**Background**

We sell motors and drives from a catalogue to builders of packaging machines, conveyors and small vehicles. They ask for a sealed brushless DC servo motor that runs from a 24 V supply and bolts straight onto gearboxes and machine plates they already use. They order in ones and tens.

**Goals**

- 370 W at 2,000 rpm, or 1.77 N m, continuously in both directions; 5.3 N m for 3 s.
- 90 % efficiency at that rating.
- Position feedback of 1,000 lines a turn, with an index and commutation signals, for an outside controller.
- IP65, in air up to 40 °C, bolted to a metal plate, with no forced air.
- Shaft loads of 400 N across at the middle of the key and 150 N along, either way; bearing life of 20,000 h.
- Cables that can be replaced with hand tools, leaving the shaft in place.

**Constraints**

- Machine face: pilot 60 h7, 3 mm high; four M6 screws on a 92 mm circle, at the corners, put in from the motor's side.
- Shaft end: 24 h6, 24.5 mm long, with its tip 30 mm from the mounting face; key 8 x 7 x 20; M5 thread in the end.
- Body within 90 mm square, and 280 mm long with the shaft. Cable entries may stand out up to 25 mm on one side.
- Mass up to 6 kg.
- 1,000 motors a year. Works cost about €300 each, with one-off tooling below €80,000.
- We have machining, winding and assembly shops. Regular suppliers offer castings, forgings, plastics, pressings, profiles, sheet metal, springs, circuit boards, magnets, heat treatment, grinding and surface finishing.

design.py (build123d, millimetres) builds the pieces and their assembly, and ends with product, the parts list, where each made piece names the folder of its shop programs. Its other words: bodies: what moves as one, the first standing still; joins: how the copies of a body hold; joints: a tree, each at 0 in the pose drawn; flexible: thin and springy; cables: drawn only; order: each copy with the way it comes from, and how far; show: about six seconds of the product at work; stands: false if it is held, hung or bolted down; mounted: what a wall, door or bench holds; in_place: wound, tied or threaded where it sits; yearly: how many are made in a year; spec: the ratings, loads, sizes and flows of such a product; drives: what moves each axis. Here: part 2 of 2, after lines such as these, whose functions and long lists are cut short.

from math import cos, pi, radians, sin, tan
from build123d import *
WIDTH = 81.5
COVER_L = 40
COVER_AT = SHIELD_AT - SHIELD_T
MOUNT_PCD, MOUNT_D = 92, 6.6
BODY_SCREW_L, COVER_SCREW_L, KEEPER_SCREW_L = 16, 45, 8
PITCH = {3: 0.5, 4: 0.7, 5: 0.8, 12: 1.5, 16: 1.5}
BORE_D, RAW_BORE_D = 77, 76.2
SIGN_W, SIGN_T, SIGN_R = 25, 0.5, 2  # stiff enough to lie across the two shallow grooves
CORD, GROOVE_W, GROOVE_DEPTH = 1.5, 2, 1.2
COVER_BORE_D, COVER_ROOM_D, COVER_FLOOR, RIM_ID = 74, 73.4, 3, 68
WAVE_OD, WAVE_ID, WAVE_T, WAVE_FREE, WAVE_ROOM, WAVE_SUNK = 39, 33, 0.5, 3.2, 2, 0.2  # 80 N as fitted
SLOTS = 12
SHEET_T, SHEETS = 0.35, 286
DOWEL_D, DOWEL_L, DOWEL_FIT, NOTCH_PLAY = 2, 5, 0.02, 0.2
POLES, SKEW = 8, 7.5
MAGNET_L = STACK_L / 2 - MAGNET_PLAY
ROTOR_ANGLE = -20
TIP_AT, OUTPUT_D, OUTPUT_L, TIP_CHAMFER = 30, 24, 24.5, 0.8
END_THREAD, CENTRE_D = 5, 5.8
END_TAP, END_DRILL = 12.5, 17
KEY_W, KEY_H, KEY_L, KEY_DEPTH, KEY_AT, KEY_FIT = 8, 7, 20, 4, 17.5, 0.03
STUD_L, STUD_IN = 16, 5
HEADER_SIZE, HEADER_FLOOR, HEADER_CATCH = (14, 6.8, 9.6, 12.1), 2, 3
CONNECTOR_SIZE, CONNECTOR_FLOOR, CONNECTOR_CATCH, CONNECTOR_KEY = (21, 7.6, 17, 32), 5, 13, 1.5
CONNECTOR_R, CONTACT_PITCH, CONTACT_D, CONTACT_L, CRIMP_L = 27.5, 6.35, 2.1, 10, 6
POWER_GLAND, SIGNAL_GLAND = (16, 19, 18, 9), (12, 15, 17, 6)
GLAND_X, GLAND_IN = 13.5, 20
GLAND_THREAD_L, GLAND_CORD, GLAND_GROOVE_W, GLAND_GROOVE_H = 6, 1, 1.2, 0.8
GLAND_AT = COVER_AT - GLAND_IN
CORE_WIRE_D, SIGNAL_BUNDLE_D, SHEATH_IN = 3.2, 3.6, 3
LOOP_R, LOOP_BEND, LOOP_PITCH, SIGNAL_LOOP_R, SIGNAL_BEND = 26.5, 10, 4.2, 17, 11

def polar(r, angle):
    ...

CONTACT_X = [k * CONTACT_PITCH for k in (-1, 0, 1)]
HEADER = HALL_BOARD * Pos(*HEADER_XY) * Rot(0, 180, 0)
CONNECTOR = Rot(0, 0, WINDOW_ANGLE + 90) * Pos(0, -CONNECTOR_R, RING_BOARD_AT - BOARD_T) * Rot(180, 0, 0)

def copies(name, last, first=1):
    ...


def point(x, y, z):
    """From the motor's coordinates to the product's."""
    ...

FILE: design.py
def waypoint(at, way):
    x, y, z = Vector(way).normalized()
    return ["frame", point(*at), [round(v, 3) for v in (z, x, y)]]


def flying_lead(x, size, bend_from, bend_r, angle):
    """A sheathed cable from inside the cover, up through its gland and over to the rear."""
    cable, top = size[-1], WIDTH / 2 + bend_from
    bend = [waypoint((x, top + bend_r * sin(a), GLAND_AT - bend_r * (1 - cos(a))), (0, cos(a), -sin(a))) for a in (0, radians(angle / 2), radians(angle))]
    return {"d": cable, "finish": "black rubber", "through": [waypoint((x, SHEATH_END, GLAND_AT), (0, 1, 0)), *bend]}


def service_loop(d, colour, bend, corners):
    """A lead from its plug into its cable's sheath, round these corners."""
    with BuildLine() as way:
        FilletPolyline(corners, radius=bend)
    legs = way.wire().order_edges()
    places = [(leg, t) for leg in legs for t in ((0,) if leg.geom_type == GeomType.LINE else (0, 0.5))] + [(legs[-1], 1)]
    return {"d": d, "finish": f"{colour} plastic", "through": [waypoint(tuple(leg @ t), leg % t) for leg, t in places]}


def phase_lead(k, colour):
    """The three cores lie one behind the other along the cover's wall, under the axis and up to the power gland."""
    x, y, z = (CONNECTOR * Pos(CONTACT_X[k], 0, CONNECTOR_SIZE[3])).position
    level, (across, along) = z - LOOP_BEND - 1 - (2 - k) * LOOP_PITCH, polar(CORE_WIRE_D * 0.6, -60 - 120 * k)
    end_x, end_z = GLAND_X + across, GLAND_AT + along
    return service_loop(CORE_WIRE_D, colour, LOOP_BEND, [
        (x, y, z + CRIMP_L), (x, y, level), (x, -LOOP_R - 1, level), (LOOP_R, -LOOP_R - 1, level), (LOOP_R, 0, level),
        (end_x, SHEATH_END - LOOP_BEND / 2, end_z), (end_x, SHEATH_END, end_z)])


def signal_lead():
    """The twelve cores lie in one sleeve, inside the phases' loop; their fan at the plug is left out"""
    x, y, z = (HEADER * Pos(0, 0, HEADER_SIZE[3])).position
    level = z - SIGNAL_BEND - 1
    return service_loop(SIGNAL_BUNDLE_D, "grey", SIGNAL_BEND, [
        (x, y, z), (x, y, level), (x, -SIGNAL_LOOP_R, level), (-GLAND_X, -SIGNAL_LOOP_R, level), (-GLAND_X, 0, level),
        (-GLAND_X, SHEATH_END - SIGNAL_BEND, GLAND_AT), (-GLAND_X, SHEATH_END, GLAND_AT)])


def thread(d, start, end, male=False):
    return {"male": male, "d": d, "pitch": PITCH[d], "from": list(start), "to": list(end)}


def bought_gland(size, grams):
    name = f"cable gland M{size[0]} x 1.5, nickel-plated brass, IP68, for {size[3]} mm cable"
    return ({"bought": name, "material": "brass", "finish": "nickel", "grams": grams, "threads": [thread(size[0], (0, 0, 0), (0, 0, -GLAND_THREAD_L), True)]},
            {"bought": name, "material": "rubber NBR", "finish": "black rubber", "grams": 0.4})


def one_by_one(names, way, travel):
    return [{"put": [name], "from": way, "travel": travel} for name in names]


def stacked(name, sheets):
    return {"group": name, "steps": [{"put": sheets[:1]}, *one_by_one(sheets[1:], REAR, 2)]}


def radial(angle):
    return [0, *(round(v, 4) for v in polar(1, angle))]


SHEATH_END = WIDTH / 2 - GLAND_THREAD_L - SHEATH_IN
FRONT, REAR, TOP, BOTTOM = [1, 0, 0], [-1, 0, 0], [0, 0, 1], [0, 0, -1]
STATOR_SHEETS, ROTOR_SHEETS = copies("Stator lamination", SHEETS), copies("Rotor lamination", SHEETS)
HALF_CORES = ROTOR_SHEETS[:SHEETS // 2], ROTOR_SHEETS[SHEETS // 2:]
COILS, LINERS, WEDGES, MAGNETS = copies("Coil", SLOTS), copies("Slot liner", SLOTS), copies("Slot wedge", SLOTS), copies("Magnet", 2 * POLES)
FRONT_RINGS = ["Front bearing inner ring-1", "Front bearing outer ring-1"]
REAR_RINGS = ["Rear bearing inner ring-1", "Rear bearing outer ring-1"]

product = {
    "name": "Brushless DC servo motor, 81.5 mm frame, 24 V, 370 W",
    "yearly": 1000,
    "pieces": {
        "Housing": {"folder": "housing", "material": "aluminium 6063-T6", "finish": "black anodised"},
        "Front flange": {"folder": "front_flange", "material": "aluminium 6061-T6", "finish": "aluminium"},  # its rim is black anodised
        "Rear shield": {"folder": "rear_shield", "material": "aluminium 6061-T6", "finish": "black anodised"},
        "Rear cover": {"folder": "rear_cover", "material": "aluminium 6061-T6", "finish": "black anodised"},
        "Bearing keeper": {"folder": "bearing_keeper", "material": "structural steel S355", "finish": "zinc steel"},
        # The strip for both laminations comes insulated, and coated with bonding varnish.
        "Stator lamination": {"folder": "stator_lamination", "material": "electrical steel M250-35A", "finish": "steel"},
        "Rotor lamination": {"folder": "rotor_lamination", "material": "electrical steel M250-35A", "finish": "steel"},
        "Slot liner": {"folder": "slot_liner", "material": "PET", "finish": "white plastic", "flexible": True},
        "Slot wedge": {"folder": "slot_wedge", "material": "PET", "finish": "white plastic"},
        "End insulator": {"folder": "end_insulator", "material": "PA6-GF30 V0", "finish": "white plastic"},
        "Coil": {"folder": "coil", "material": "copper", "finish": "enamelled copper"},
        "Connection board": {"folder": "connection_board", "material": "FR4", "finish": "green plastic"},
        "Hall board": {"folder": "hall_board", "material": "FR4", "finish": "green plastic"},
        "Shaft": {"folder": "shaft", "material": "steel C45", "finish": "steel",
                  "threads": [thread(END_THREAD, (0, 0, TIP_AT), (0, 0, TIP_AT - END_TAP))]},
        "Balance ring": {"folder": "balance_ring", "material": "brass C360", "finish": "brass"},
        "Sensor hub": {"folder": "sensor_hub", "material": "aluminium 6061-T6", "finish": "aluminium"},
        "Magnet": {"bought": f"NdFeB arc magnet N38SH, {MAGNET_L} x 12.8 x 3, nickel plated", "material": "NdFeB", "finish": "nickel", "grams": 11.2},
        "Rotor band": {"bought": "glass banding tape 0.2 mm, resin impregnated, class F", "material": "glass fibre", "finish": "#d8c98f plastic", "grams": 5},
        "Sensor magnet": {"bought": "encoder magnet 6 x 2.5, N35SH, magnetised across its diameter", "material": "NdFeB", "finish": "nickel", "grams": 0.5},
        "Encoder": {"bought": "AS5047P rotary encoder chip, 5 V, 1000 lines A B Z, U V W for 8 poles, TSSOP-14", "material": "epoxy",
                    "finish": "black plastic", "grams": 0.06},
        "Line driver": {"bought": "AM26C31Q quad RS-422 line driver, 5 V, SOIC-16", "material": "epoxy", "finish": "black plastic", "grams": 0.15},
        "Front bearing inner ring": {"bought": "BEARING 6005"},
        "Front bearing outer ring": {"bought": "BEARING 6005"},
        "Rear bearing inner ring": {"bought": "BEARING 6203"},
        "Rear bearing outer ring": {"bought": "BEARING 6203"},
        "Circlip": {"bought": "spiral retaining ring 25 x 1.2, for a shaft", "material": "spring steel", "finish": "blackened steel", "grams": 1.8, "flexible": True},
        "Wave washer": {"bought": f"wave washer {WAVE_ID} x {WAVE_OD} x {WAVE_T}, free height {WAVE_FREE}, for a 40 mm bearing",
                        "material": "spring steel", "finish": "blackened steel", "grams": 1.3, "flexible": True},
        "Key": {"bought": "parallel key DIN 6885 A 8 x 7 x 20", "material": "steel C45", "finish": "steel", "grams": 8},
        "Shaft seal": {"bought": "radial shaft seal DIN 3760 AS 25 x 35 x 7 FKM, greased", "material": "rubber FKM", "finish": "black rubber", "grams": 5},
        **{f"{name} O-ring": {"bought": f"ORING {bore - 2 * CORD:g}x{CORD}", "material": "rubber NBR"}
           for name, bore in (("Body", BORE_D), ("Cover", COVER_BORE_D))},
        **{f"{name} gland O-ring": {"bought": f"ORING {size[0]}x{GLAND_CORD}", "material": "rubber NBR"}
           for name, size in (("Power", POWER_GLAND), ("Signal", SIGNAL_GLAND))},
        "Phase socket": {"bought": "keyed, latching board header, 3 poles at 6.35, 30 A, 65 A for 3 s", "material": "PA6", "finish": "white plastic", "grams": 4},
        "Phase plug": {"bought": "keyed plug with two latches, 3 poles at 6.35, 30 A, 65 A for 3 s", "material": "PA6", "finish": "white plastic", "grams": 5},
        "Hall header": {"bought": "JST B12B-PUDSS header, 12 poles, 3 A", "material": "PA6", "finish": "white plastic", "grams": 0.8},
        "Hall plug": {"bought": "JST PUDP-12V-S latching plug, 12 poles, 3 A", "material": "PA6", "finish": "white plastic", "grams": 0.9},
        "Spacer": {"bought": "round spacer 6 x 3.2 x 4", "material": "brass", "finish": "brass", "grams": 0.7},
        "Lock nut": {"bought": "ISO10511 M3"},
        "Stator pin": {"bought": f"ISO2338 {DOWEL_D}x{DOWEL_L}"},
        "Stud": {"bought": f"ISO4026 M3x{STUD_L}"},
        "Washer": {"bought": "ISO7089 M3"},
        "Body screw": {"bought": f"ISO4762 M4x{BODY_SCREW_L}", "finish": "blackened steel"},
        "Cover screw": {"bought": f"ISO4762 M4x{COVER_SCREW_L}", "finish": "zinc steel"},
        "Keeper screw": {"bought": f"ISO4762 M3x{KEEPER_SCREW_L}"},
        **dict(zip(("Power gland", "Power gland insert"), bought_gland(POWER_GLAND, 24))),
        **dict(zip(("Signal gland", "Signal gland insert"), bought_gland(SIGNAL_GLAND, 15))),
        "Warning sign": {"bought": f"self-adhesive warning sign ISO 7010 W017, hot surface, {SIGN_W} x {SIGN_W} x {SIGN_T}, polyester",
                         "material": "PET", "finish": "yellow plastic", "grams": 0.4},
    },
    "bodies": {
        "frame": ["Housing-1"],
        "rotor": ["Shaft-1", "Key-1", *ROTOR_SHEETS, *MAGNETS, *copies("Balance ring", 2), "Rotor band-1", FRONT_RINGS[0], REAR_RINGS[0],
                  "Circlip-1", "Sensor hub-1", "Sensor magnet-1"],
    },
    "joins": [
        *[[a, b, "glue"] for stack in (STATOR_SHEETS, *HALF_CORES) for a, b in zip(stack, stack[1:])],
        # The housing is shrunk on at 150 C, over retaining compound
        *[[sheet, "Housing-1", "press"] for sheet in STATOR_SHEETS],
        ["Stator pin-1", "Housing-1", "press"],  # sealed with the same compound
        *[[sheet, "Shaft-1", "press"] for sheet in (*ROTOR_SHEETS, *copies("Balance ring", 2))],
        *[[coil, "End insulator-1", "linked"] for coil in COILS],
        *[[coil, "Connection board-1", "solder"] for coil in COILS],
        # Varnish bonds insulators, liners and wedges to every sheet that they touch; one is named
        ["End insulator-1", STATOR_SHEETS[0], "glue"], ["End insulator-2", STATOR_SHEETS[-1], "glue"],
        *[[liner, STATOR_SHEETS[SHEETS // 2], "glue"] for liner in LINERS],
        *[[wedge, liner, "glue"] for wedge, liner in zip(WEDGES, LINERS)],
        # Epoxy bonds the magnets to all the sheets under them, each too thin to name alone. The band is wound wet, lies on the
        # magnets from crown to crown, and its resin grips each crown along its length
        *[["Rotor band-1", held, "glue"] for held in (*MAGNETS, *copies("Balance ring", 2))],
        [FRONT_RINGS[0], "Shaft-1", "press"], [REAR_RINGS[0], "Shaft-1", "press"], ["Key-1", "Shaft-1", "press"],
        ["Circlip-1", "Shaft-1", "snap"], ["Shaft seal-1", "Front flange-1", "press"], ["Sensor magnet-1", "Sensor hub-1", "glue"],
        ["Sensor hub-1", "Shaft-1", "press"], ["Encoder-1", "Hall board-1", "solder"], ["Line driver-1", "Hall board-1", "solder"],
        ["Hall header-1", "Hall board-1", "solder"], ["Phase socket-1", "Connection board-1", "solder"],
        ["Hall plug-1", "Hall header-1", "snap"], ["Phase plug-1", "Phase socket-1", "snap"],
        ["Warning sign-1", "Housing-1", "glue"],
    ],
    "joints": [{"name": "shaft", "type": "hinge", "on": "frame", "moves": "rotor", "at": point(0, 0, 0), "axis": FRONT}],
    "drives": [{"joint": "shaft", "by": ["Coil-1", "Magnet-1"], "rated": 1.77, "peak": 5.3, "speed": 12000, "brake": False}],
    # Rails, all from the controller in its cabinet, which holds the fuse, the bridge and the stop contactor:
    #   24 V DC, 17 A: bridge -> power cable 3 x 2.5 mm2 (U, V, W; 17 A rms, 54 A for 3 s) -> plug -> socket -> connection board -> coils
    #   5 V, 100 mA: screened signal cable 12 x 0.08 mm2 -> plug -> Hall board -> encoder and line driver. Its cores: 5 V, two grounds,
    #     the RS-422 pairs A, B and Z to the controller's encoder input, and U, V and W to its Hall inputs
    "cables": [
        flying_lead(GLAND_X, POWER_GLAND, 12, 56, 60),
        flying_lead(-GLAND_X, SIGNAL_GLAND, 16, 35, 72),
        *[phase_lead(k, colour) for k, colour in enumerate(("yellow", "green", "blue"))],
        signal_lead(),
    ],
    "order": [
        stacked("stator core", STATOR_SHEETS), stacked("front half core", HALF_CORES[0]), stacked("rear half core", HALF_CORES[1]),
        # The socket is soldered on the bench, since its tails will face the coils. It wears a cap while the stator is varnished.
        {"group": "connection board", "steps": [{"put": ["Connection board-1"]}, {"put": ["Phase socket-1"], "from": REAR, "travel": 8}]},
        {"group": "stator", "steps": [
            {"put": ["@stator core"]},
            {"put": ["End insulator-1"], "from": FRONT, "travel": 5},
            {"put": ["End insulator-2"], "from": REAR, "travel": 5},
            {"put": LINERS, "from": REAR, "travel": 120},
            {"put": COILS, "in_place": "wound"},
            {"put": WEDGES, "from": FRONT, "travel": 122},
            {"put": ["@connection board"], "from": REAR, "travel": 8}]},
        # The keeper is screwed down on the bench, with the flange lying on its face.
        {"group": "flange", "steps": [
            {"put": ["Front flange-1"]},
            {"put": FRONT_RINGS, "from": REAR, "travel": 16},
            {"put": ["Bearing keeper-1"], "from": REAR, "travel": 5},
            {"put": copies("Keeper screw", 3), "from": REAR, "travel": 12},
            {"put": ["Body O-ring-1"], "from": REAR, "travel": 16}]},
        {"group": "hub", "steps": [{"put": ["Sensor hub-1"]}, {"put": ["Sensor magnet-1"], "from": REAR, "travel": 6}]},
        {"group": "rotor", "steps": [
            {"put": ["Shaft-1"]}, *one_by_one(["Balance ring-1", "@front half core", "@rear half core", "Balance ring-2"], REAR, 140),
            *[{"put": [magnet], "from": radial(ROTOR_ANGLE + 360 * k / POLES), "travel": 10} for k, magnet in enumerate(MAGNETS)],
            {"put": ["Rotor band-1"], "in_place": "wound"},
            # A sleeve through the seal's bore presses on the bearing's inner ring.
            {"put": ["@flange"], "from": FRONT, "travel": 58},
            {"put": ["Circlip-1"], "from": FRONT, "travel": 45},
            {"put": REAR_RINGS, "from": REAR, "travel": 16},
            {"put": ["@hub"], "from": REAR, "travel": 12}]},
        {"group": "shield", "steps": [
            {"put": ["Rear shield-1"]},
            {"put": ["Body O-ring-2", "Wave washer-1"], "from": FRONT, "travel": 18},
            {"put": ["Cover O-ring-1"], "from": REAR, "travel": 8}]},
        {"group": "Hall board", "steps": [
            {"put": ["Hall board-1"]}, {"put": ["Encoder-1", "Line driver-1"], "from": FRONT, "travel": 4}, {"put": ["Hall header-1"], "from": REAR, "travel": 6}]},
        *[{"group": gland, "steps": [{"put": [f"{gland}-1", f"{gland} insert-1"]}, {"put": [f"{gland} O-ring-1"], "from": BOTTOM, "travel": 8}]}
          for gland in ("Power gland", "Signal gland")],
        {"group": "cover", "steps": [{"put": ["Rear cover-1"]}, *one_by_one(["@Power gland", "@Signal gland"], TOP, 10)]},
        {"put": ["Housing-1"]},
        {"put": ["Stator pin-1"], "from": BOTTOM, "travel": 8},
        {"put": ["@stator"], "from": REAR, "travel": 145},
        {"put": ["@shield"], "from": REAR, "travel": 18},
        {"put": copies("Body screw", 8, 5), "from": REAR, "travel": 25},
        {"put": ["@rotor"], "from": FRONT, "travel": 178},
        {"put": copies("Body screw", 4), "from": FRONT, "travel": 25},
        {"put": ["Shaft seal-1"], "from": FRONT, "travel": 40},
        {"put": ["Key-1"], "from": radial(ROTOR_ANGLE), "travel": 8},
        {"put": copies("Stud", 2), "from": REAR, "travel": 10},
        {"put": copies("Spacer", 2), "from": REAR, "travel": 15},
        {"put": ["@Hall board"], "from": REAR, "travel": 20},
        {"put": copies("Washer", 2), "from": REAR, "travel": 8},
        {"put": copies("Lock nut", 2), "from": REAR, "travel": 8},
        # The cables are already clamped in their glands. The cover waits 60 behind its place while both plugs click in and the
        # encoder's zero is set; the loops coil into it as it closes.
        {"put": ["Phase plug-1"], "from": REAR, "travel": 24},
        {"put": ["Hall plug-1"], "from": REAR, "travel": 12},
        {"put": ["@cover"], "from": REAR, "travel": 40},
        {"put": copies("Cover screw", 4), "from": REAR, "travel": 52},
        {"put": ["Warning sign-1"], "from": TOP, "travel": 10},
    ],
    "show": [{"move": {"shaft": 90}, "seconds": 1}, {"move": {"shaft": -90}, "seconds": 1},
             {"move": {"shaft": 1440}, "seconds": 2.5, "steady": True}, {"move": {"shaft": 0}, "seconds": 2}],
    "stands": False,
    "mounted": ["Front flange-1"],
    "spec": {
        "size": [TIP_AT - COVER_AT + COVER_L, WIDTH, None],
        "mates": [["Front flange-1", f"PCD {MOUNT_PCD}"], ["Shaft-1", f"M{END_THREAD}"]],
        "loads": [{"on": "Shaft-1", "newtons": 400, "way": [0, 0, -1], "at": point(0, 0, KEY_AT)},
                  {"on": "Shaft-1", "newtons": 150, "way": REAR, "at": point(0, 0, TIP_AT)},
                  {"joint": "shaft", "newton_metres": 5.3}],
        "grams": 5000,
        "volts": 24, "watts": 411, "ip": 65,
    },
}
